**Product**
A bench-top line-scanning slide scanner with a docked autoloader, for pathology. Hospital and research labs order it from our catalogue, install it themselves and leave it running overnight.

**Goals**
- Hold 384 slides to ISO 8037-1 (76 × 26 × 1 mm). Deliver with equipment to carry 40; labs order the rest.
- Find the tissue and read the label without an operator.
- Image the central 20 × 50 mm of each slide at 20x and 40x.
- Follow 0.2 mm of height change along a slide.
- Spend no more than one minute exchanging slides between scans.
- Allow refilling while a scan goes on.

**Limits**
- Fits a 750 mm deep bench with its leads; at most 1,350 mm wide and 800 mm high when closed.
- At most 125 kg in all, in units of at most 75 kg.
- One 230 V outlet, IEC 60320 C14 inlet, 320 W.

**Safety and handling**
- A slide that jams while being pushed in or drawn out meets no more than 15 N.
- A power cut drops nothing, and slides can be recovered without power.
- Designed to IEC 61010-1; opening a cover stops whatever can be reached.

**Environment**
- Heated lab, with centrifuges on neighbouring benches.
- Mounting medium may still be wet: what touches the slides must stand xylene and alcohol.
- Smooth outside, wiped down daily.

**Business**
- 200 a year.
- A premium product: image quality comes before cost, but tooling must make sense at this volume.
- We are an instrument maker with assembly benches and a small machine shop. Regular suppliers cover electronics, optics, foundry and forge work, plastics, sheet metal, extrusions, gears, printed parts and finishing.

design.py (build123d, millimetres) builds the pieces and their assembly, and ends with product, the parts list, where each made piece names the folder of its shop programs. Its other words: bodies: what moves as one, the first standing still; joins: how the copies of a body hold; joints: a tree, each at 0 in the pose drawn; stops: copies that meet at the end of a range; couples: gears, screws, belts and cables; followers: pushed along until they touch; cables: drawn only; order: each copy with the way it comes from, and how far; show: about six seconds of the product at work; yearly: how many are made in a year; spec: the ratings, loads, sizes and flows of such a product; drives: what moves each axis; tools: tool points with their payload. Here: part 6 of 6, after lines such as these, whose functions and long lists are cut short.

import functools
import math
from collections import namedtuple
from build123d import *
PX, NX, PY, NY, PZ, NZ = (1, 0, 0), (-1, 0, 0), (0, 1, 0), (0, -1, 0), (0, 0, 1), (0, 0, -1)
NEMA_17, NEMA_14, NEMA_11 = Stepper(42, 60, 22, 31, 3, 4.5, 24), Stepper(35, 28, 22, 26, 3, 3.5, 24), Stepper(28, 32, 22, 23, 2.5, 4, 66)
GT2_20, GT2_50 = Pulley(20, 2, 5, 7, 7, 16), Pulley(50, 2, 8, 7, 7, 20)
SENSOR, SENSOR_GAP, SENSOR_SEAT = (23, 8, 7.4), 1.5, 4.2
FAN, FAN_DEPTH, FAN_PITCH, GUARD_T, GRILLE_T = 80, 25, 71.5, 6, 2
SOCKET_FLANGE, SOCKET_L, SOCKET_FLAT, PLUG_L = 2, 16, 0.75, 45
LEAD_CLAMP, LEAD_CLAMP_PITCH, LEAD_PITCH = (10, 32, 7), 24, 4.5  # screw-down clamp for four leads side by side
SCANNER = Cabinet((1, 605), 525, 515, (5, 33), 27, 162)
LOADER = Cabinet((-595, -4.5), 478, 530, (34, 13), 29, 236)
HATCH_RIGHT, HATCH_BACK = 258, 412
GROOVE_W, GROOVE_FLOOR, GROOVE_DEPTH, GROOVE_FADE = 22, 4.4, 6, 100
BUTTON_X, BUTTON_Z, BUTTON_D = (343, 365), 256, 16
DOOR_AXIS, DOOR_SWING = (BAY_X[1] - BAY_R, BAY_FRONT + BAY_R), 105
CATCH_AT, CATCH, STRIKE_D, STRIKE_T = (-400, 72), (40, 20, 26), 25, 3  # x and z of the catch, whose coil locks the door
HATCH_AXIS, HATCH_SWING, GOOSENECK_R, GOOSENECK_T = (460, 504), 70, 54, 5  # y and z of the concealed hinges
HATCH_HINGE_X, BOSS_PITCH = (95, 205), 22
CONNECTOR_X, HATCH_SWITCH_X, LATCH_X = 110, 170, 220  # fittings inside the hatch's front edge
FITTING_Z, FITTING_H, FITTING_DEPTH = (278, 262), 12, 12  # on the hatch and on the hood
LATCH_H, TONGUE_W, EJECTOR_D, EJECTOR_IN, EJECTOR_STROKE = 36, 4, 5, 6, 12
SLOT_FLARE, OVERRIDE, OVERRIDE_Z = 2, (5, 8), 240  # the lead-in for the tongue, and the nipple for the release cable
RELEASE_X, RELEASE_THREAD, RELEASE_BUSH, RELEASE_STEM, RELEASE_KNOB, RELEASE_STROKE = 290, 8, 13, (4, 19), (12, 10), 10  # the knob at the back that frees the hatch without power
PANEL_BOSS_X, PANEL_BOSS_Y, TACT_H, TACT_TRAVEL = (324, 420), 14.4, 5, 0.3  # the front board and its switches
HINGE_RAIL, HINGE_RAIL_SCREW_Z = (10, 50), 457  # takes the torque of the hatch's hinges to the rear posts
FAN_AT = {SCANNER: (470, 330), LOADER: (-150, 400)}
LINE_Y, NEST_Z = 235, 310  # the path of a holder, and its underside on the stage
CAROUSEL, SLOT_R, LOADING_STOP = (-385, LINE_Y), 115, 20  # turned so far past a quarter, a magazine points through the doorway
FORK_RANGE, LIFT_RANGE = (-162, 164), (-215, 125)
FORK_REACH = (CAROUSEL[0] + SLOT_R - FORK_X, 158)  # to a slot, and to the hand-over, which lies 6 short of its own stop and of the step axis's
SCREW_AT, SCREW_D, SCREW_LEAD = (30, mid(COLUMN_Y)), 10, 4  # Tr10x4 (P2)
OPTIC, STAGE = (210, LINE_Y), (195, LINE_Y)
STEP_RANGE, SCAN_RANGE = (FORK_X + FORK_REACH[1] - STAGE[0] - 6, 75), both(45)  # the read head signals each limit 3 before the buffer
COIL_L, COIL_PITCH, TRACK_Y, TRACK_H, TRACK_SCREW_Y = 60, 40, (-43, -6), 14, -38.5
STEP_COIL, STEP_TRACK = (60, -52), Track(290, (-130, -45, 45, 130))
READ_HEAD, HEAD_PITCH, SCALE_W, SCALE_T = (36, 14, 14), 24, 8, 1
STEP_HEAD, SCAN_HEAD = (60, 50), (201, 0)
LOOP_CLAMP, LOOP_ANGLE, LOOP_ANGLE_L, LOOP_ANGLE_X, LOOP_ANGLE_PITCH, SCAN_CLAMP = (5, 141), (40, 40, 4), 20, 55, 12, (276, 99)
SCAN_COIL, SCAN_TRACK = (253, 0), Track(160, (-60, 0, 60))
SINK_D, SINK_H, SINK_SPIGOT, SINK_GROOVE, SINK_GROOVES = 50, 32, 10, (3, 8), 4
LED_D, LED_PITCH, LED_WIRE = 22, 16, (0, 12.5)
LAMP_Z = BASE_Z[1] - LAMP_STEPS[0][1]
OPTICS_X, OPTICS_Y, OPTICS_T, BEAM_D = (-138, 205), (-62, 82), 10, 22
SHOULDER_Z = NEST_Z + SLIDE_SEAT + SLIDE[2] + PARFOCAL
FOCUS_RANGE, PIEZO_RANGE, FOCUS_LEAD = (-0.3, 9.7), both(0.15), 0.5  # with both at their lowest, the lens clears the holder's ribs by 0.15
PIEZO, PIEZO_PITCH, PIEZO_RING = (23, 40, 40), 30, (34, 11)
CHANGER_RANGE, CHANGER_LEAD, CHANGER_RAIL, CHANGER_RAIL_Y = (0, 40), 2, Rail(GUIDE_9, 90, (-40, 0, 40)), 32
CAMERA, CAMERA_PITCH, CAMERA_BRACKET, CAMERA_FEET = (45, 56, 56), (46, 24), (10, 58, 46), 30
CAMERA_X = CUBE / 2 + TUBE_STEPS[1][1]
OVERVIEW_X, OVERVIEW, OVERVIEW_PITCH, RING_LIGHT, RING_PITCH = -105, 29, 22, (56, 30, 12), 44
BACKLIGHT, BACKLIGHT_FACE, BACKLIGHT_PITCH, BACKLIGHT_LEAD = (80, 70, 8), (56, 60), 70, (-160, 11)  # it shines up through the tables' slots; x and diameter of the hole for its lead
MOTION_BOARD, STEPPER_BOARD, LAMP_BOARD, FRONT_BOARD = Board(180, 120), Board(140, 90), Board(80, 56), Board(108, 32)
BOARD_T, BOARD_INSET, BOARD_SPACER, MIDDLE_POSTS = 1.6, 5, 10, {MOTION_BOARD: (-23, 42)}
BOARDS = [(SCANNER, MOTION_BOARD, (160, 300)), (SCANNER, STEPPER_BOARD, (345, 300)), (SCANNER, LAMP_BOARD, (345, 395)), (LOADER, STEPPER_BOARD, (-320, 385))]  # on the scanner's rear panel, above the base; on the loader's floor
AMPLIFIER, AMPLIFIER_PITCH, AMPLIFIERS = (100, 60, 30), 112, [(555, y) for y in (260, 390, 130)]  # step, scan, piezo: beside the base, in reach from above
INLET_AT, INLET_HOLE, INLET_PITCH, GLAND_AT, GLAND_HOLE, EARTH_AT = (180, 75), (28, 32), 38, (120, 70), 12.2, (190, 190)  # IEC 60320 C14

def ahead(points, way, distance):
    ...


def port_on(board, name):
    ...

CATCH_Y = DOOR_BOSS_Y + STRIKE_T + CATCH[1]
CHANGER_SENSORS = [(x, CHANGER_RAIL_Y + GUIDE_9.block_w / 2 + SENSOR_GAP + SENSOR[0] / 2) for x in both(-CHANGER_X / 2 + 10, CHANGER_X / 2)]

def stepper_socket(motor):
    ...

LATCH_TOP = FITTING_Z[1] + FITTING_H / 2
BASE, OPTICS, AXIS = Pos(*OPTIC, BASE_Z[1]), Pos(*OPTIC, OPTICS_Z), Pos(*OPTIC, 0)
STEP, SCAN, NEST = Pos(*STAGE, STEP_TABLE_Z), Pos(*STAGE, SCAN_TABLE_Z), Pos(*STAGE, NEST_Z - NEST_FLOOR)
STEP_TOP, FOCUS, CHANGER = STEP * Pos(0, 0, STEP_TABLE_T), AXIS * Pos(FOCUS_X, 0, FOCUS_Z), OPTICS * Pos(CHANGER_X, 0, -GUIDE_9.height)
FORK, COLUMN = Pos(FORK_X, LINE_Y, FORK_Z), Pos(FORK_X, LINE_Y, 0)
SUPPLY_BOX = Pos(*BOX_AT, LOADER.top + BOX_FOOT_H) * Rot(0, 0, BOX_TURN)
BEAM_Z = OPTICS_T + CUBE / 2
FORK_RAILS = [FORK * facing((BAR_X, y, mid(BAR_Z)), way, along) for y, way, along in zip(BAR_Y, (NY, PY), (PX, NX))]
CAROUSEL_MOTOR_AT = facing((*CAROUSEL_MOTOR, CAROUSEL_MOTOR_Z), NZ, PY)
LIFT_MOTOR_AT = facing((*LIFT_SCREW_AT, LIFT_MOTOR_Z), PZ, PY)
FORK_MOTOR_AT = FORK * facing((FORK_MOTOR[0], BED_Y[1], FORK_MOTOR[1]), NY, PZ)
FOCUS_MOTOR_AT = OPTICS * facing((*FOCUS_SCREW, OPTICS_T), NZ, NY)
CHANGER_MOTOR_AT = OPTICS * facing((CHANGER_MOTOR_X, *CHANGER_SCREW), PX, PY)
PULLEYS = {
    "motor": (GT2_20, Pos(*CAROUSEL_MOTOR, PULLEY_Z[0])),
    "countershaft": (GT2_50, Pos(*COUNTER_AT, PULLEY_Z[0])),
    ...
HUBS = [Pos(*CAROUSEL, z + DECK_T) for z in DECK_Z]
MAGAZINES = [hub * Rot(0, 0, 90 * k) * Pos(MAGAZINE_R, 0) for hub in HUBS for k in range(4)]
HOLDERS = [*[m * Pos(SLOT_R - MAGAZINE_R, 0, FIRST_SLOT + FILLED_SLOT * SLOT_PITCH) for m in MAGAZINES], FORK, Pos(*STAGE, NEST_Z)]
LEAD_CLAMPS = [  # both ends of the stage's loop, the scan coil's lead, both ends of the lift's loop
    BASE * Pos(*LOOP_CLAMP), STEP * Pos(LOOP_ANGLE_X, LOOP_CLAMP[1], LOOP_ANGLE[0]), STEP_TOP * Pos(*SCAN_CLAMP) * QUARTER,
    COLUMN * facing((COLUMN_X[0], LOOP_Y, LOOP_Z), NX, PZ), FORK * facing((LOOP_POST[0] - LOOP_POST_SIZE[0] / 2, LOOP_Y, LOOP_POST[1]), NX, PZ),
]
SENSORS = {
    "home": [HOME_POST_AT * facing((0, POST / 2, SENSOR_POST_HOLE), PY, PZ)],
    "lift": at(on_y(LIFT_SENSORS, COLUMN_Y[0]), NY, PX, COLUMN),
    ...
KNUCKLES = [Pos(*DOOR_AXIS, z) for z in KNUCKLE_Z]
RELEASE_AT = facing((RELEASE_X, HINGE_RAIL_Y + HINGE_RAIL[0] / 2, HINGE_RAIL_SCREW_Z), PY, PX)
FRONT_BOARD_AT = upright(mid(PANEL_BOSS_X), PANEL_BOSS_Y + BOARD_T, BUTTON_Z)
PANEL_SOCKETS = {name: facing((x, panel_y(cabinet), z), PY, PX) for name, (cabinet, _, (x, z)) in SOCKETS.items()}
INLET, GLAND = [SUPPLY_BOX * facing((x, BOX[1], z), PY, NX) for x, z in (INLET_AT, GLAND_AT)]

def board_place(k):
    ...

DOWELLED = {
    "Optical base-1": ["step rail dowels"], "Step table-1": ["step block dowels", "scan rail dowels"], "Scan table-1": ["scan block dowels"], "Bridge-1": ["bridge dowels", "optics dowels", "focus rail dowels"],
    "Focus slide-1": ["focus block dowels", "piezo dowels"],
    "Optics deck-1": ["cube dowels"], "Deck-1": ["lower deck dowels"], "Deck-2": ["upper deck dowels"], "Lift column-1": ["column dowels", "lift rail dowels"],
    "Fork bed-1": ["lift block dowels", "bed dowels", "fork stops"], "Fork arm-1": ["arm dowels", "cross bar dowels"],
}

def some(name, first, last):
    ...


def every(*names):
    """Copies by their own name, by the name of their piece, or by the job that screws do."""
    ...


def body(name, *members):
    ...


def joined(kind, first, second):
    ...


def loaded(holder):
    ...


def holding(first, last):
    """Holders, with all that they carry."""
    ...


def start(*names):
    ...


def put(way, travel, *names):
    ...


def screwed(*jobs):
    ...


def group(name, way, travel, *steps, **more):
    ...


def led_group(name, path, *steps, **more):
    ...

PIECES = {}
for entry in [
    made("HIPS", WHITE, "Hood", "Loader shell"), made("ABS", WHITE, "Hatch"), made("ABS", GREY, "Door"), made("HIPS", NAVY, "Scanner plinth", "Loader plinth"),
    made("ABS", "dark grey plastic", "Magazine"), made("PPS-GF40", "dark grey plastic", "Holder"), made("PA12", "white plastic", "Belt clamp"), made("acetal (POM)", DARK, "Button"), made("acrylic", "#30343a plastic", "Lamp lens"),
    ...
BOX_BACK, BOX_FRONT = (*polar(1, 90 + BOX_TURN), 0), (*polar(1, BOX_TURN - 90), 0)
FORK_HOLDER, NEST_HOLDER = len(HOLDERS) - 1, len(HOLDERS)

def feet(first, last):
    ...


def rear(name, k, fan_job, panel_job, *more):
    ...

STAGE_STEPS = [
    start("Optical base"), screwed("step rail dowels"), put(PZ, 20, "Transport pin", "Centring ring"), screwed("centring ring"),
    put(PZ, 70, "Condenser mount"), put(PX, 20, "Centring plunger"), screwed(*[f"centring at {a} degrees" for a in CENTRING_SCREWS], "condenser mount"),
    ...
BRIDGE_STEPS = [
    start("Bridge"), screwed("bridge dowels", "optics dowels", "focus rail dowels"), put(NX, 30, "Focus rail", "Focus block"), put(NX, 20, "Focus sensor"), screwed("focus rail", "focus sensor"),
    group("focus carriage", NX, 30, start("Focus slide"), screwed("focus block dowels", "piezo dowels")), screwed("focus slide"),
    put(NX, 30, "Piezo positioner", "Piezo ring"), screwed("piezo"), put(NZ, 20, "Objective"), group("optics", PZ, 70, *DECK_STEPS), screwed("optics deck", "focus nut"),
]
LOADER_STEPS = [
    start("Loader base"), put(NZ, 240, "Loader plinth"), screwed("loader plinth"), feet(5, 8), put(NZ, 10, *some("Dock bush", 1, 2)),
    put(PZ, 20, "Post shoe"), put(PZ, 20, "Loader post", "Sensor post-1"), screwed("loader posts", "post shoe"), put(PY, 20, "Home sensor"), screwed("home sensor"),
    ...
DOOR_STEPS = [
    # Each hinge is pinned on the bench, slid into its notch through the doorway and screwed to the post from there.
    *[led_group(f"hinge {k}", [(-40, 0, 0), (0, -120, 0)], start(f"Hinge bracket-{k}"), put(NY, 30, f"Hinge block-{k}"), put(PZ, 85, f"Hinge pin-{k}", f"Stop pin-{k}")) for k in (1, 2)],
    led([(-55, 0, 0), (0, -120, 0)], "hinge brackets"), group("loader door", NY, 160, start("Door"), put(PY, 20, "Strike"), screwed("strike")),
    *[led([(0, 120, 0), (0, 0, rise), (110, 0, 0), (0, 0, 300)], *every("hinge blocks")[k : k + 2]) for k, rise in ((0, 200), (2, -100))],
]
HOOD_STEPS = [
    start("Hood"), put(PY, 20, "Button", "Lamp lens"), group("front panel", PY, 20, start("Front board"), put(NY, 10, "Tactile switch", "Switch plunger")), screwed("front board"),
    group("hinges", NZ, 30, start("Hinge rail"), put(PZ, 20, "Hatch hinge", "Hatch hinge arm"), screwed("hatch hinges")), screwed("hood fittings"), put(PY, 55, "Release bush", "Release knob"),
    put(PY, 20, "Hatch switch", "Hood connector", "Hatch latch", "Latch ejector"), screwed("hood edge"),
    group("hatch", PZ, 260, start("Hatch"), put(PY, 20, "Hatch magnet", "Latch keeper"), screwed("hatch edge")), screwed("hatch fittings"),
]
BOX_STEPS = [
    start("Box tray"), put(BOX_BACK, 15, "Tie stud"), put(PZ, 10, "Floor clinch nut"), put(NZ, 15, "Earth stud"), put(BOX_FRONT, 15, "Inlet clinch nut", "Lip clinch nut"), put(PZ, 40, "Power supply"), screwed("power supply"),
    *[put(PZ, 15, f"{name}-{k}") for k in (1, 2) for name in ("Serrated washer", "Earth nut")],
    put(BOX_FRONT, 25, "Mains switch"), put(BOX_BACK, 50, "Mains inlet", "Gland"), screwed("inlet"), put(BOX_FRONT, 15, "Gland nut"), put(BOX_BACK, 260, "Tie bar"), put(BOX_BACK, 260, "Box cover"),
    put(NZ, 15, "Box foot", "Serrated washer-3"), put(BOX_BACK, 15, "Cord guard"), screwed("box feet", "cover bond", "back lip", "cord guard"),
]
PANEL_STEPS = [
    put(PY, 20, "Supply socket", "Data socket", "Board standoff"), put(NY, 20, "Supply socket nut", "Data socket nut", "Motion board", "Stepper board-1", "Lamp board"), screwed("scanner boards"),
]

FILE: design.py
ORDER = [
    start("Scanner chassis"), put(PZ, 20, "Pillar", "Scanner post", "Servo amplifier", "Piezo amplifier"), screwed("pillars", "scanner posts", "amplifiers"),
    put(PZ, 20, "Isolator"), put(NZ, 160, "Scanner plinth"), screwed("scanner plinth"), feet(1, 4),
    put(NZ, 10, *some("Dock bush", 3, 4)), group("dock", NZ, 20, start("Dock plate"), put(PZ, 10, "Dock pin")), screwed("scanner dock"),
    group("microscope", PZ, 380, *STAGE_STEPS, group("portal", PZ, 110, *BRIDGE_STEPS), screwed("bridge"), put(NX, 30, "Focus stop"), screwed("focus stop")), screwed("isolators"), rear("Scanner rear panel", 1, "scanner fan", "scanner panel", *PANEL_STEPS),
    led_group("loader", [(0, 0, 14), (-80, 0, 0)], *LOADER_STEPS), screwed("loader dock"), put(PZ, 510, "Loader shell"), screwed("shell"), *DOOR_STEPS,
    group("scanner cover", PZ, 490, *HOOD_STEPS), screwed("hood", "hinge rail"),
    group("supply box", PZ, 20, *BOX_STEPS), put(PY, 20, "Plug", "Supply plug"), put(BOX_BACK, 25, "Mains connector"),
]


def joint(name, kind, on, place, axis, travel=None, **more):
    return {"name": name, "type": kind, "on": on, "moves": name, "at": list(place.position), "axis": list(axis), **({"range": list(travel)} if travel else {}), **more}


def drive(name, stator, rotor, rated, peak, speed):
    return {"joint": name, "by": every(stator, rotor), "rated": rated, "peak": peak, "speed": speed, "brake": False}


def lead_screw(axis, rotor, lead):
    return {"follows": rotor, "drive": axis.lower(), "ratio": -360 / lead, "between": every(f"{axis} screw", f"{axis} nut"), "unit": True}


def cable(d, finish, *legs):
    """Legs (body, corners) with their corners rounded; between two legs the cable hangs free."""
    through = []
    for rides, corners in legs:
        corners = [Vector(p) for p in corners]
        for k, (a, b) in enumerate(zip(corners, corners[1:])):
            way, bent = (b - a).normalized(), (k > 0, k < len(corners) - 2)
            reach = min(5 * d, (b - a).length / max(sum(bent), 1))
            ends = [a + way * reach * bent[0], b - way * reach * bent[1]]
            through += [[rides, [round(v, 2) for v in p], [round(v, 3) for v in way]] for p in ends[: 1 + ((ends[1] - ends[0]).length > 1)]]
    return {"d": d, "finish": finish, "through": through}


def lead(d, *corners, finish="black rubber"):
    return cable(d, finish, ("frame", corners))


def point(place, *offset):
    return tuple((place * Pos(*offset)).position)


def port(k, name, out=90):
    """From a board's socket straight out: forward to that y in the scanner, up to that z in the loader."""
    x, y, z = point(board_place(k), *port_on(BOARDS[k][1], name), BOARD_T)
    return [(x, y, z), (x, out, z) if BOARDS[k][0] is SCANNER else (x, y, out)]


def amplifier_port(k, y, z):
    return [(AMPLIFIERS[k][0], AMPLIFIERS[k][1] + y, height) for height in (SCANNER.floor + AMPLIFIER[2] + 5, z)]


def from_amplifier(k, y, z):
    """Out, and round behind the rear pillar."""
    return [*amplifier_port(k, y, z), (500, 454, z)]


def into(place, offset, way, run=16):
    """The last straight of a lead, to a unit's socket."""
    return [point(place, *ahead([offset], way, run)[0]), point(place, *offset)]


def into_motor(place, motor, y=0, run=16):
    return into(place * Pos(0, y), stepper_socket(motor), PX, run)


def into_sensor(name, k=0, run=12):
    return into(SENSORS[name][k], (-SENSOR[0] / 2, 0, SENSOR[2] / 2), NX, run)


def into_socket(name, x=0):
    return into(PANEL_SOCKETS[name], (x, 0, -SOCKET_L), NZ, 24)


def out_of_plug(name):
    return into(PANEL_SOCKETS[name], (0, 0, SOCKET_FLANGE + PLUG_L), PZ, 35)[::-1]


def riser(k, y):
    """Up behind the bridge, and forward over it."""
    x = 332 + 5 * k
    return [(x, 454, 450), (x, y, 450)]


def lane(clamp, k, *runs):
    """Points on the line of a lead through one of the clamps."""
    return [point(LEAD_CLAMPS[clamp - 1], run, (k - 1.5) * LEAD_PITCH, 2) for run in runs]


def stage_loop(k, source, z, route, *rest):
    """Over the back of the base, through a rolling loop between two clamps, and down to z behind the step table; route is given that y."""
    fixed, moving = lane(1, k, 22 + 6 * k, -40), lane(2, k, -70, 26)
    x, y, _ = fixed[0]
    return cable(4, "grey rubber", ("frame", [*source, (x, 450, source[-1][2]), (x, 450, fixed[0][2] + 22), *fixed]), ("step", [*moving, (*moving[1][:2], z), *route(y)]), *rest)


def lift_loop(k, source, d, *rest):
    """Up behind the column, down through its clamp, and in a hanging loop to the clamp on the fork's bed."""
    x, fixed = -200 - 5 * k, lane(4, k, 35, -85)
    return cable(d, "grey rubber", ("frame", [*source, (x, 414, source[-1][2]), (x, 414, fixed[0][2]), *fixed]), ("lift", [*lane(5, k, -15, 25 + 4 * k), *rest]))


def in_box(d, finish, *corners):
    return lead(d, *[point(SUPPLY_BOX, *p) for p in corners], finish=finish)


def lying(d, finish, *points):
    """A loose lead on top of the cabinets; where it lies on the hatch, it goes with the hatch."""
    points = [Vector(p) for p in points]
    ways = [(b - a).normalized() for a, b in zip([points[0], *points], [*points[1:], points[-1]])]
    rides = lambda p: "hatch" if 0 < p.X < HATCH_RIGHT + GROOVE_W and p.Y < HATCH_BACK else "frame"
    return {"d": d, "finish": finish, "through": [[rides(p), list(p), [round(v, 3) for v in way]] for p, way in zip(points, ways)]}


# Supply rails
#   230 V, 2 A: mains inlet with fuse and filter, two-pole rocker, power supply; the earth goes by ring lugs between two nuts on a clinched stud of its own; the lugs aren't drawn
#   24 V, 13 A: power supply, supply lead of 1.5 mm2, motion board. Behind a 2 A fuse it feeds logic, lamps, line camera, sensors, fans, the hatch's latch and the door's lock.
#   24 V drive rail: through two 16 A relays in series on the motion board, whose coils run through the hatch's switch, so that opening the hatch stops all drives.
#   24 V loader rail: from the drive rail through a further 16 A relay, whose coil runs through the door's switch. With the door open or the link lead out, the scanner goes on working.
#     A small relay first charges each rail through 10 ohm. The controller reads the switches and the voltage behind each relay, and won't start if a contact has welded.
#     Each branch has its own fuse and 0.5 mm2 cores: loader 4 A, step and scan 3 A, scanner's steppers 2 A, piezo 1 A.
#   5 V: a 0.5 A converter on the motion and stepper boards, for controllers, encoders and the front board; a 1 A converter on the lamp board.
# Drives and inputs
#   Step and scan motors, 3 A peak, and their read heads: a servo amplifier each, by the rolling loop. Fine focus: the piezo amplifier.
#   Focus and changer motors, 0.7 A, and their three sensors: the scanner's stepper board, by the riser behind the bridge.
#   Carousel and fork motors, 1.2 A, lift motor, 2 A, two encoders, five sensors, door switch, door lock and fan: the loader's stepper board, fed by the link lead.
#   Lamp LED, 0.7 A, backlight and ring light: the lamp board. The overview finds the tissue by the backlight alone, in three frames along a slide; the ring light is lit only for the label.
#   Buttons, indicators, hatch switch and latch, by the hood's connector, and fan: the motion board, which also passes the scan amplifier's line pulse to the camera.
#   One button parks the drives and frees the hatch. The other ends the exchange, centres the fork, turns the carousel to a loading stop and only then frees the door.
#   Without power the door is only caught, and the knob at the back frees the hatch. The data socket carries three links side by side: controller, line camera and overview camera.
#   No axis has a brake: the focus screw locks itself, and the lift's 12 N are held by its screw's friction and its motor's detent.
CABLES = [
    # supply box and outer leads
    in_box(2, "brown plastic", (172, 210, 75), (172, 190, 75), (45, 60, 50), (33, 45, 17), (33, 17.1, 17)), in_box(2, "blue plastic", (188, 210, 75), (188, 180, 75), (52, 50, 50), (27, 35, 17), (27, 17.1, 17)),
    in_box(2, "brown plastic", (33, 17.1, 15), (33, 60, 15), (50, 226, 45), (75, 226, 45), (75, 226, 17)), in_box(2, "blue plastic", (27, 17.1, 15), (27, 60, 15), (45, 226, 52), (85, 226, 52), (85, 226, 17)),
    in_box(2, "green plastic", (180, 210, 65), (180, 195, 65), (*EARTH_AT, 40), (*EARTH_AT, 13)), in_box(2, "green plastic", (*EARTH_AT, 13), (*EARTH_AT, 45), (95, 226, 45), (95, 226, 17)),
    lead(6, *[point(SUPPLY_BOX, *p) for p in ((120, 226, 17), (120, 226, 70), (120, 262, 70), (120, 370, 70))], (-150, 580, 420), (250, 580, 200), *out_of_plug("supply")[::-1], finish="grey rubber"),
    lead(6, *out_of_plug("link"), (-60, 580, 150), *out_of_plug("loader link")[::-1], finish="grey rubber"),
    # scanner
    lead(6, *port(0, "supply", 462), (160, 462, 215), (290, 462, 215), *into_socket("supply")), lead(6, *port(0, "link", 458), *into_socket("link")), lead(3, *port(0, "data", 446), (380, 446, 250), *into_socket("data")),
    lead(4, *port(0, "stepper", 468), (170, 468, 228), (412, 468, 228), *port(1, "bus", 468)[::-1]), lead(3, *port(0, "lamp", 468), (150, 468, 415), *port(2, "bus", 468)[::-1]),
    *[lead(4, *port(0, name, 454), (port(0, name)[0][0], 454, 110 - 5 * k), *from_amplifier(k, -30, 110 - 5 * k)[::-1]) for k, name in enumerate(("step", "scan", "piezo"))],
    lead(5, *port(0, "hood", 454), (76, 454, 320), (76, 454, 120), (CONNECTOR_X, 20.4, 120), (CONNECTOR_X, 20.4, LATCH_TOP - LATCH_H)),
    lead(3, (CONNECTOR_X + FITTING_H / 2, 20.4, 238), (140, 20.4, 238), (160, 16, 205), (372, 12, 205), point(FRONT_BOARD_AT, *port_on(FRONT_BOARD, "panel"), BOARD_T + 2)),
    lead(2.5, (CONNECTOR_X + FITTING_H / 2, 20.4, 242), (LATCH_X - BOSS_PITCH / 2 - 6, 20.4, 242)),
    lead(2.5, (CONNECTOR_X + FITTING_H / 2, 17, 246), (HATCH_SWITCH_X, 17, 246), (HATCH_SWITCH_X, 17, FITTING_Z[1] - FITTING_H / 2)),
    lead(4, *into(RELEASE_AT, (0, 0, -HINGE_RAIL[0]), NZ, 24)[::-1], (RELEASE_X, 415, 504), (RELEASE_X, 45, 504), (RELEASE_X, 20.4, 400), (RELEASE_X, 20.4, OVERRIDE_Z), (LATCH_X + BOSS_PITCH / 2 + 6 + OVERRIDE[1], 20.4, OVERRIDE_Z)),  # the release cable
    lead(2.5, *port(0, "fan", 464), (421, 464, 360), (421, 484, 350), (430, 484, 350)),
    lead(2.5, *port(2, "backlight", 448), (345, 448, 130), point(AXIS, BACKLIGHT_LEAD[0], 0, 130), *into(BASE, (OVERVIEW_X - BACKLIGHT[0] / 2, 0, BACKLIGHT[2] / 2), NX, OVERVIEW_X - BACKLIGHT[0] / 2 - BACKLIGHT_LEAD[0])),
    lead(2.5, *port(2, "lamp", 448), (325, 448, 120), (210, 247.5, 120), point(AXIS, *LED_WIRE, LAMP_Z + SINK_SPIGOT + 2)),
    lead(2.5, *port(2, "ring", 454), *riser(0, 350), (100, 350, 450), (100, 350, 424), (100, LINE_Y + 27.5, 424)),
    lead(4, *port(1, "motor 1", 454), *riser(1, 300), (337, 280, 490), (337, 160, 490), *into_motor(FOCUS_MOTOR_AT, NEMA_11, run=22)),
    lead(4, *port(1, "motor 2", 454), *riser(2, 345), (124, 345, 450), *into_motor(CHANGER_MOTOR_AT, NEMA_11, run=31)),
    lead(2.5, *port(1, "sensor 1", 454), *riser(3, 330), (272.3, 330, 450), *into_sensor("focus", run=54)),
    *[lead(2.5, *port(1, f"sensor {k + 2}", 454), *riser(k + 4, 335), (OPTIC[0] + CHANGER_SENSORS[k][0], 335, 450), *into_sensor("changer", k, 33)) for k in (0, 1)],
    cable(3, "grey rubber", ("frame", [*from_amplifier(2, 30, 130), (362, 454, 130), *riser(6, 340), (245, 340, 450), (245, 340, 410)]), ("focus", [(245, 285, 385), point(AXIS, 35, PIEZO[1] / 2, 385)])),
    lead(3, *port(0, "camera", 460), (200, 460, 440), *riser(7, 340), (485, 300, 450), *into(OPTICS, (CAMERA_X + CAMERA_BRACKET[0] + CAMERA[0] + 5, 6, BEAM_Z), PX, 20)),
    lead(4, *into_socket("data", 3.5)[::-1], (384, 458, 470), (500, 300, 470), *into(OPTICS, (CAMERA_X + CAMERA_BRACKET[0] + CAMERA[0] + 5, -6, BEAM_Z), PX, 35)),
    lead(3, *into_socket("data", -3.5)[::-1], (376, 458, 486), (250, 335, 486), *into(OPTICS, (OVERVIEW_X, 0, OPTICS_T + OVERVIEW + 4), PZ, 13)),
    stage_loop(0, from_amplifier(0, 30, 140), 251.6, lambda y: [(402, y, 251.6), (402, 183, 251.6), point(STEP, STEP_COIL[0] + COIL_L / 2, STEP_COIL[1], -2.4)]),
    stage_loop(1, from_amplifier(0, 10, 145), 251.6, lambda y: [(297, 345, 251.6), (297, 285, 251.6), point(STEP, STEP_HEAD[0] + READ_HEAD[0] / 2, STEP_HEAD[1], -2.4)]),
    stage_loop(2, from_amplifier(1, 10, 150), 270, lambda y: [(STAGE[0] + SCAN_HEAD[0], y, 270), point(STEP_TOP, SCAN_HEAD[0], READ_HEAD[0] / 2, 6)]),
    stage_loop(3, from_amplifier(1, 30, 155), 266, lambda y: [(STAGE[0] + SCAN_CLAMP[0], y, 266), *lane(3, 1.5, -13), (STAGE[0] + SCAN_CLAMP[0], 321, 300)], ("scan", into(SCAN, (*SCAN_COIL, 0), PZ, 22))),
    # loader
    lead(6, *port(3, "bus", 190), (-240, 411, 230), *into_socket("loader link")),
    lead(4, *port(3, "motor 1", 100), (-460, 431, 114), *into_motor(CAROUSEL_MOTOR_AT, NEMA_17, 4, 10.5)), lead(2.5, *port(3, "encoder 1", 105), (-400, 428, 105), (-470, 429, 108), *into_motor(CAROUSEL_MOTOR_AT, NEMA_17, -4, 9)),
    lead(4, *port(3, "motor 2", 75), (-200, 420, 75), *into_motor(LIFT_MOTOR_AT, NEMA_17, 4, 17)), lead(2.5, *port(3, "encoder 2", 70), (-240, 425, 70), *into_motor(LIFT_MOTOR_AT, NEMA_17, -4, 22)),
    lead(2.5, *port(3, "sensor 1", 62), (-400, 305, 50), *into_sensor("home", run=40)),
    lead(2.5, *port(3, "sensor 2", 65), (-240, 402, 65), (-186, 402, 48), (-189.5, 352.3, 48), *into_sensor("lift", 0, 9)),
    lead(2.5, *port(3, "sensor 3", 80), (-240, 402, 80), (-189.5, 408, 80), (-189.5, 408, 490), *into_sensor("lift", 1, 9)),
    lead(3.5, *port(3, "door", 85), (-310, 300, 85), (-330, 120, 60), (-436, 45, 72), (-436, CATCH_Y - 4, 72), (CATCH_AT[0] - CATCH[0] / 2, CATCH_Y - 4, 72)),
    lead(2.5, *port(3, "fan", 200), (-270, 440, 240), (-270, 440, 365), (FAN_AT[LOADER][0] - FAN / 2, 440, 365)),
    lift_loop(0, port(3, "motor 3", 95), 4, *into_motor(FORK_MOTOR_AT, NEMA_14, run=46)),
    lift_loop(1, port(3, "sensor 4", 90), 2.5, (-205, 321.3, 378), *into_sensor("fork", run=18)),
    lift_loop(2, port(3, "sensor 5", 100), 2.5, (-200, 320, 364), (-156, 285, 364), *into_sensor("slot")),
    lying(7, "black rubber", point(INLET, 0, 4, 49), point(INLET, 0, 4, 75), (-160, 430, 665), (-143, 365, 698), (-141, 320, 700), (-144, 294, 657), (-147, 275, 602), (-135, 273, 562), (-115, 300, 536), (-63, 314, 534), (-14, 363, 534), (9, 448, 524), (45, 512, 520), (60, 545, 490)),
    lying(7, "black rubber", (-470, 330, 534), (-501, 234, 534), (-469, 130, 534), (-364, 32, 534), (-266, -12, 534), (-184, 9, 534), (-121, 54, 534), (-114, 136, 534), (-104, 195, 534), (-58, 212, 534), (-14, 196, 533), (28, 170, 523), (54, 183, 524)),
    lying(7, "black rubber", (-150, 165, 540), (-161, 150, 585), (-187, 105, 618), (-242, 95, 590), (-268, 85, 546), (-216, 32, 541), (-156, 30, 541), (-121, 81, 541), (-134, 165, 541), (-142, 235, 541), (-140, 285, 590), (-135, 345, 616), (-120, 370, 575), (-110, 470, 535)),
    lying(6, "black rubber", (101, 515, 519), (56, 434, 519), (37, 368, 519), (32, 307, 519), (82, 238, 519), (154, 204, 519), (205, 233, 519), (227, 329, 519), (230, 453, 519)),
    lying(8, "#77747c rubber", (105, 108, 523), (165, 110, 520), (150, 222, 526), (60, 230, 520), (45, 156, 520), (82, 85, 520), (150, 52, 520), (200, 75, 520), (228, 146, 520), (242, 233, 520), (218, 327, 526), (162, 440, 524), (200, 440, 530), (234, 412, 529)),
    lying(7, "#c9bd9c rubber", (290, 545, 500), (270, 510, 520), (216, 379, 530), (171, 270, 527), (128, 176, 527), (116, 96, 528), (126, 36, 523), (122, 10, 503)),
    lying(17, "#7d7e80 paint", (-8, 478, 546), (43, 384, 538), (55, 296, 536), (101, 213, 540), (185, 150, 545), (282, 112, 545), (363, 108, 543), (437, 124, 541), (498, 160, 541), (531, 219, 541), (540, 306, 543), (516, 418, 546),
          (435, 520, 548), (320, 555, 548), (205, 520, 548), (135, 440, 545), (96, 350, 538), (95, 270, 530), (127, 212, 527), (192, 150, 527), (282, 98, 524), (383, 90, 524), (473, 130, 524), (528, 206, 524), (520, 330, 526),
          (480, 470, 540), (390, 560, 562), (310, 562, 566), (266, 533, 560), (240, 487, 552)),
    *[lying(d, finish, *ends) for d, finish, *ends in (
        (18, "black plastic", (54, 183, 524), (84, 203, 525)), (22, "black plastic", (-150, 165, 542), (-150, 125, 542)), (14, "chrome", (17, 136, 523), (64, 123, 523)), (10, "black plastic", (64, 123, 523), (105, 108, 523)),
        (15, "chrome", (266, 377, 528), (317, 329, 525)), (26, "#c9c4b4 plastic", (122, 10, 503), (112, 5, 476)), (14, "#c9bd9c plastic", (112, 5, 476), (86, 2, 437)), (21, "chrome", (-8, 478, 546), (-22, 500, 549)),
        (11, "black plastic", (234, 412, 529), (266, 377, 528)), (19, "chrome", (240, 487, 552), (232, 470, 548)), (10, "chrome", (232, 470, 548), (222, 454, 541), (208, 446, 534), (188, 458, 540), (164, 483, 552)),
        (24, "chrome", (164, 483, 552), (147, 501, 563)), (30, "chrome", (147, 501, 563), (133, 518, 572)))],
]

product = {
    "name": "Slide scanner with autoloader",
    "yearly": 200,
    "pieces": PIECES,
    "bodies": {
        "frame": [],
        **body("step", "Step table", "Step block", "Step coil", "Step read head", "Scan rail", "Short scan rail", "Scan magnet track", "Scan read head", "Scan buffer", "Stop block-3", "Loop bracket", *some("Lead clamp", 2, 3)),
        **body("scan", "Scan table", "Scan block", "Short scan block", "Scan coil", "Scan scale", "Nest post", "Nest locknut", "Nest", "Seat ball", "Nest magnet", *holding(NEST_HOLDER, NEST_HOLDER)),
        **body("focus", "Focus slide", "Focus block", "Focus nut", "Piezo positioner"), **body("focus rotor", "Focus screw"), **body("fine focus", "Piezo ring", "Objective"),
        **body("changer", "Changer slide", "Changer block", "Changer lens", "Changer nut"), **body("changer rotor", "Changer screw"),
        **body("carousel", "Spindle", "Spindle bearing inner ring", "Spindle sleeve", "Spindle locknut", "Spindle pulley", "Deck", "Deck magnet", "Hub", "Cross pin", "Magazine", "Magazine magnet", *holding(1, len(MAGAZINES))),
        **body("countershaft", "Countershaft", "Countershaft bearing inner ring", "Countershaft sleeve", "Countershaft nut", "Countershaft pulley", "Pinion pulley"), **body("carousel rotor", "Carousel rotor", "Motor pulley"),
        **body("lift", "Fork bed", "Lift block", "Nut block", "Lift nut", "Fork motor", "Idler spacer", "Idler-1", "Bed belt", "Belt clamp-3", "Fork block-2", "Sensor spacer", "Fork sensor", "Sensor post-2", "Slot sensor", "Loop post", "Lead clamp-5"),
        **body("lift rotor", "Lift rotor", "Coupling", "Lift screw", "Lift bearing inner ring"), **body("fork rotor", "Fork rotor", "Fork pulley"),
        **body("fork bar", "Fork bar", "Fork rail", "Idler-2", "Idler-3", "Idler nut", "Bar belt", "Belt clamp-2", "Fork vane"),
        **body("fork", "Fork arm", "Fork block-1", "Belt clamp-1", "Cross bar", "Blade", "Fork pin", *holding(FORK_HOLDER, FORK_HOLDER)),
        **body("door", "Door", "Hinge block", "Strike"), **body("hatch", "Hatch", "Hatch hinge arm", "Hatch magnet", "Latch keeper"), **body("ejector", "Latch ejector"), **body("release", "Release knob"),
        **{f"{name} {k}": [f"{piece}-{k}"] for name, piece in (("button", "Button"), ("plunger", "Switch plunger")) for k in (1, 2)},
    },
    "joins": [
        *[j for pair in (("Dock pin", "Dock plate"), ("Cross pin", "Hub"), ("Fork pin", "Blade"), ("Hinge pin", "Hinge bracket"), ("Stop pin", "Hinge bracket"), ("Floor clinch nut", "Box tray"), ("Inlet clinch nut", "Box tray"),
                         ("Spindle bearing", "Spindle housing"), ("Spindle bearing inner ring", "Spindle"), ("Countershaft bearing", "Countershaft housing"), ("Countershaft bearing inner ring", "Countershaft"),
                         ("Lift bearing", "Bearing block"), ("Lift bearing inner ring", "Lift screw"), ("Mains connector", "Mains inlet"), ("Seat ball", "Nest"), ("Board standoff", "Scanner rear panel"),
                         ("Lip clinch nut", "Box tray"), ("Earth stud", "Box tray")) for j in joined("press", *pair)],
        *[[dowel_pin, piece, "press"] for piece, jobs in DOWELLED.items() for dowel_pin in every(*jobs)],
        *[j for pair in (("Step scale", "Optical base"), ("Scan scale", "Scan table"), ("Tube lens", "Lens tube"), ("Lamp lens", "Hood"),
                         ("Holder magnet", "Holder"), ("Nest magnet", "Nest"), ("Magazine magnet", "Magazine"), ("Deck magnet", "Deck")) for j in joined("glue", *pair)],
        *[[f"Dock bush-{k + 1}", f"{side} plinth-1", "glue"] for k, side in enumerate(("Loader", "Loader", "Scanner", "Scanner"))],
        *joined("solder", "Tactile switch", "Front board"), *joined("snap", "Mains switch", "Box tray"), *joined("weld", "Tie stud", "Box tray"),
        *joined("snap", "Plug", "Panel socket"), *joined("snap", "Supply plug", "Supply socket"), *joined("rests", "Box foot", "Loader shell"),
        *joined("rests", "Magazine", "Deck"), *joined("magnet", "Magazine magnet", "Deck magnet"), *joined("glue", "Slide spring", "Holder"),
        *[[f"Holder-{k + 1}", seat, "rests"] for k, seat in enumerate([*every("Magazine"), "Blade-1"])], *[[f"Holder-{NEST_HOLDER}", seat, "rests"] for seat in every("Seat ball")],
        *[[slide, f"Holder-{k + 1}", "rests"] for k in range(len(HOLDERS)) for slide in loaded(k + 1)],
    ],

    "joints": [
        joint("carousel", "hinge", "frame", HUBS[0], PZ), joint("countershaft", "hinge", "frame", PULLEYS["countershaft"][1], PZ), joint("carousel rotor", "hinge", "frame", CAROUSEL_MOTOR_AT, PZ),
        joint("lift", "slide", "frame", FORK, PZ, LIFT_RANGE), joint("lift rotor", "hinge", "frame", LIFT_MOTOR_AT, PZ),
        joint("fork", "slide", "lift", FORK, PX, FORK_RANGE), joint("fork bar", "slide", "lift", FORK_RAILS[1], PX, [end / 2 for end in FORK_RANGE]), joint("fork rotor", "hinge", "lift", FORK_MOTOR_AT, PY),
        joint("step", "slide", "frame", STEP, PX, STEP_RANGE), joint("scan", "slide", "step", SCAN, PY, SCAN_RANGE),
        joint("focus", "slide", "frame", FOCUS, PZ, FOCUS_RANGE), joint("focus rotor", "hinge", "frame", FOCUS_MOTOR_AT, PZ), joint("fine focus", "slide", "focus", AXIS * Pos(0, 0, SHOULDER_Z), PZ, PIEZO_RANGE),
        joint("changer", "slide", "frame", CHANGER, PX, CHANGER_RANGE), joint("changer rotor", "hinge", "frame", CHANGER_MOTOR_AT, PX),
        joint("door", "hinge", "frame", KNUCKLES[0], PZ, (0, DOOR_SWING)),
        joint("hatch", "hinge", "frame", Pos(HATCH_SWITCH_X, *HATCH_AXIS), NX, (0, HATCH_SWING), holds_by=["Hatch hinge-1", "Hatch hinge arm-1"]),
        joint("ejector", "slide", "frame", Pos(LATCH_X, PANEL_BOSS_Y + EJECTOR_IN, FITTING_Z[1]), PZ, (0, EJECTOR_STROKE)), joint("release", "slide", "frame", RELEASE_AT, PY, (0, RELEASE_STROKE), holds_by="hand"),
        *[joint(f"{name} {k + 1}", "slide", "frame", Pos(x, 0, BUTTON_Z), PY, (0, TACT_TRAVEL)) for name in ("button", "plunger") for k, x in enumerate(BUTTON_X)],
    ],
    "followers": [
        *[{"joint": f"plunger {k}", "between": [f"Switch plunger-{k}", f"Button-{k}"], "toward": -1} for k in (1, 2)], {"joint": "ejector", "between": ["Latch ejector-1", "Latch keeper-1"], "toward": 1},
    ],
    "stops": [
        {"joint": "door", "at": 0, "between": ["Strike-1", "Door catch-1"]}, {"joint": "door", "at": DOOR_SWING, "between": ["Hinge block-1", "Stop pin-1"]},
        {"joint": "hatch", "at": HATCH_SWING, "between": ["Hatch hinge arm-1", "Hatch hinge-1"]}, {"joint": "focus", "at": FOCUS_RANGE[0], "between": ["Focus slide-1", "Focus stop-1"]},
        *[{"joint": "step", "at": end, "between": ["Stop block-3", buffer_copy]} for end, buffer_copy in zip(STEP_RANGE, every("Step buffer"))],
        *[{"joint": "fork bar", "at": end / 2, "between": ["Fork vane-1", pin]} for end, pin in zip(FORK_RANGE, every("fork stops"))],
    ],
    "couples": [
        {"follows": "countershaft", "drive": "carousel", "between": every("Pinion pulley", "Spindle pulley"), "belt": "Spindle belt-1"},
        {"follows": "carousel rotor", "drive": "countershaft", "between": every("Motor pulley", "Countershaft pulley"), "belt": "Motor belt-1"},
        lead_screw("Lift", "lift rotor", SCREW_LEAD), lead_screw("Focus", "focus rotor", FOCUS_LEAD), lead_screw("Changer", "changer rotor", CHANGER_LEAD),
        {"follows": "fork bar", "drive": "fork", "ratio": 0.5, "between": ["Idler-2", "Belt clamp-1"], "belt": "Bar belt-1"},
        {"follows": "fork rotor", "drive": "fork bar", "ratio": 360 / (GT2_20.teeth * GT2_20.pitch), "between": ["Fork pulley-1", "Belt clamp-2"], "belt": "Bed belt-1"},
    ],
    "drives": [
        drive("carousel", "Carousel motor", "Carousel rotor", 2, 3.6, 30), drive("lift", "Lift motor", "Lift rotor", 60, 150, 80), drive("fork", "Fork motor", "Fork rotor", 10, 12, 100),
        drive("step", "Step magnet track", "Step coil", 30, 60, 50), drive("scan", "Scan magnet track", "Scan coil", 20, 60, 20),
        drive("focus", "Focus motor", "Focus screw", 30, 60, 2), drive("fine focus", "Piezo positioner", "Piezo ring", 10, 20, 1), drive("changer", "Changer motor", "Changer screw", 10, 25, 25),
    ],
    "tools": [{"on": "Blade-1", "at": list(FORK.position), "payload_kg": 0.15}, {"on": "Nest-1", "at": [*STAGE, NEST_Z], "payload_kg": 0.15}],
    "cables": CABLES,
    "order": sum(ORDER, []),
    "show": [
        {"move": {"door": 100, "hatch": 60, "carousel": LOADING_STOP}, "seconds": 1},
        {"move": {"carousel": 90, "lift": -172, "step": 44, "scan": 30, "changer": 40}, "seconds": 1.2},
        {"move": {"fork": FORK_REACH[0], "scan": -30, "fine focus": 0.1}, "seconds": 0.8},
        {"move": {"fork": 0, "step": 15, "scan": 30, "fine focus": -0.1}, "seconds": 0.8},
        {"move": {"lift": 0, "focus": 9, "scan": 0, "changer": 0, "fine focus": 0}, "seconds": 0.8},
        {"move": {"fork": 150, "step": 0}, "seconds": 0.6},
        {"move": {"fork": 0, "focus": 0}, "seconds": 0.6},
        {"move": {"door": 0, "hatch": 0}, "seconds": 0.8},
    ],
    "spec": {"grams": 109000, "volts": 230, "watts": 320},  # my estimate: scanner 65 kg, loader 40 kg, supply box 4 kg
}
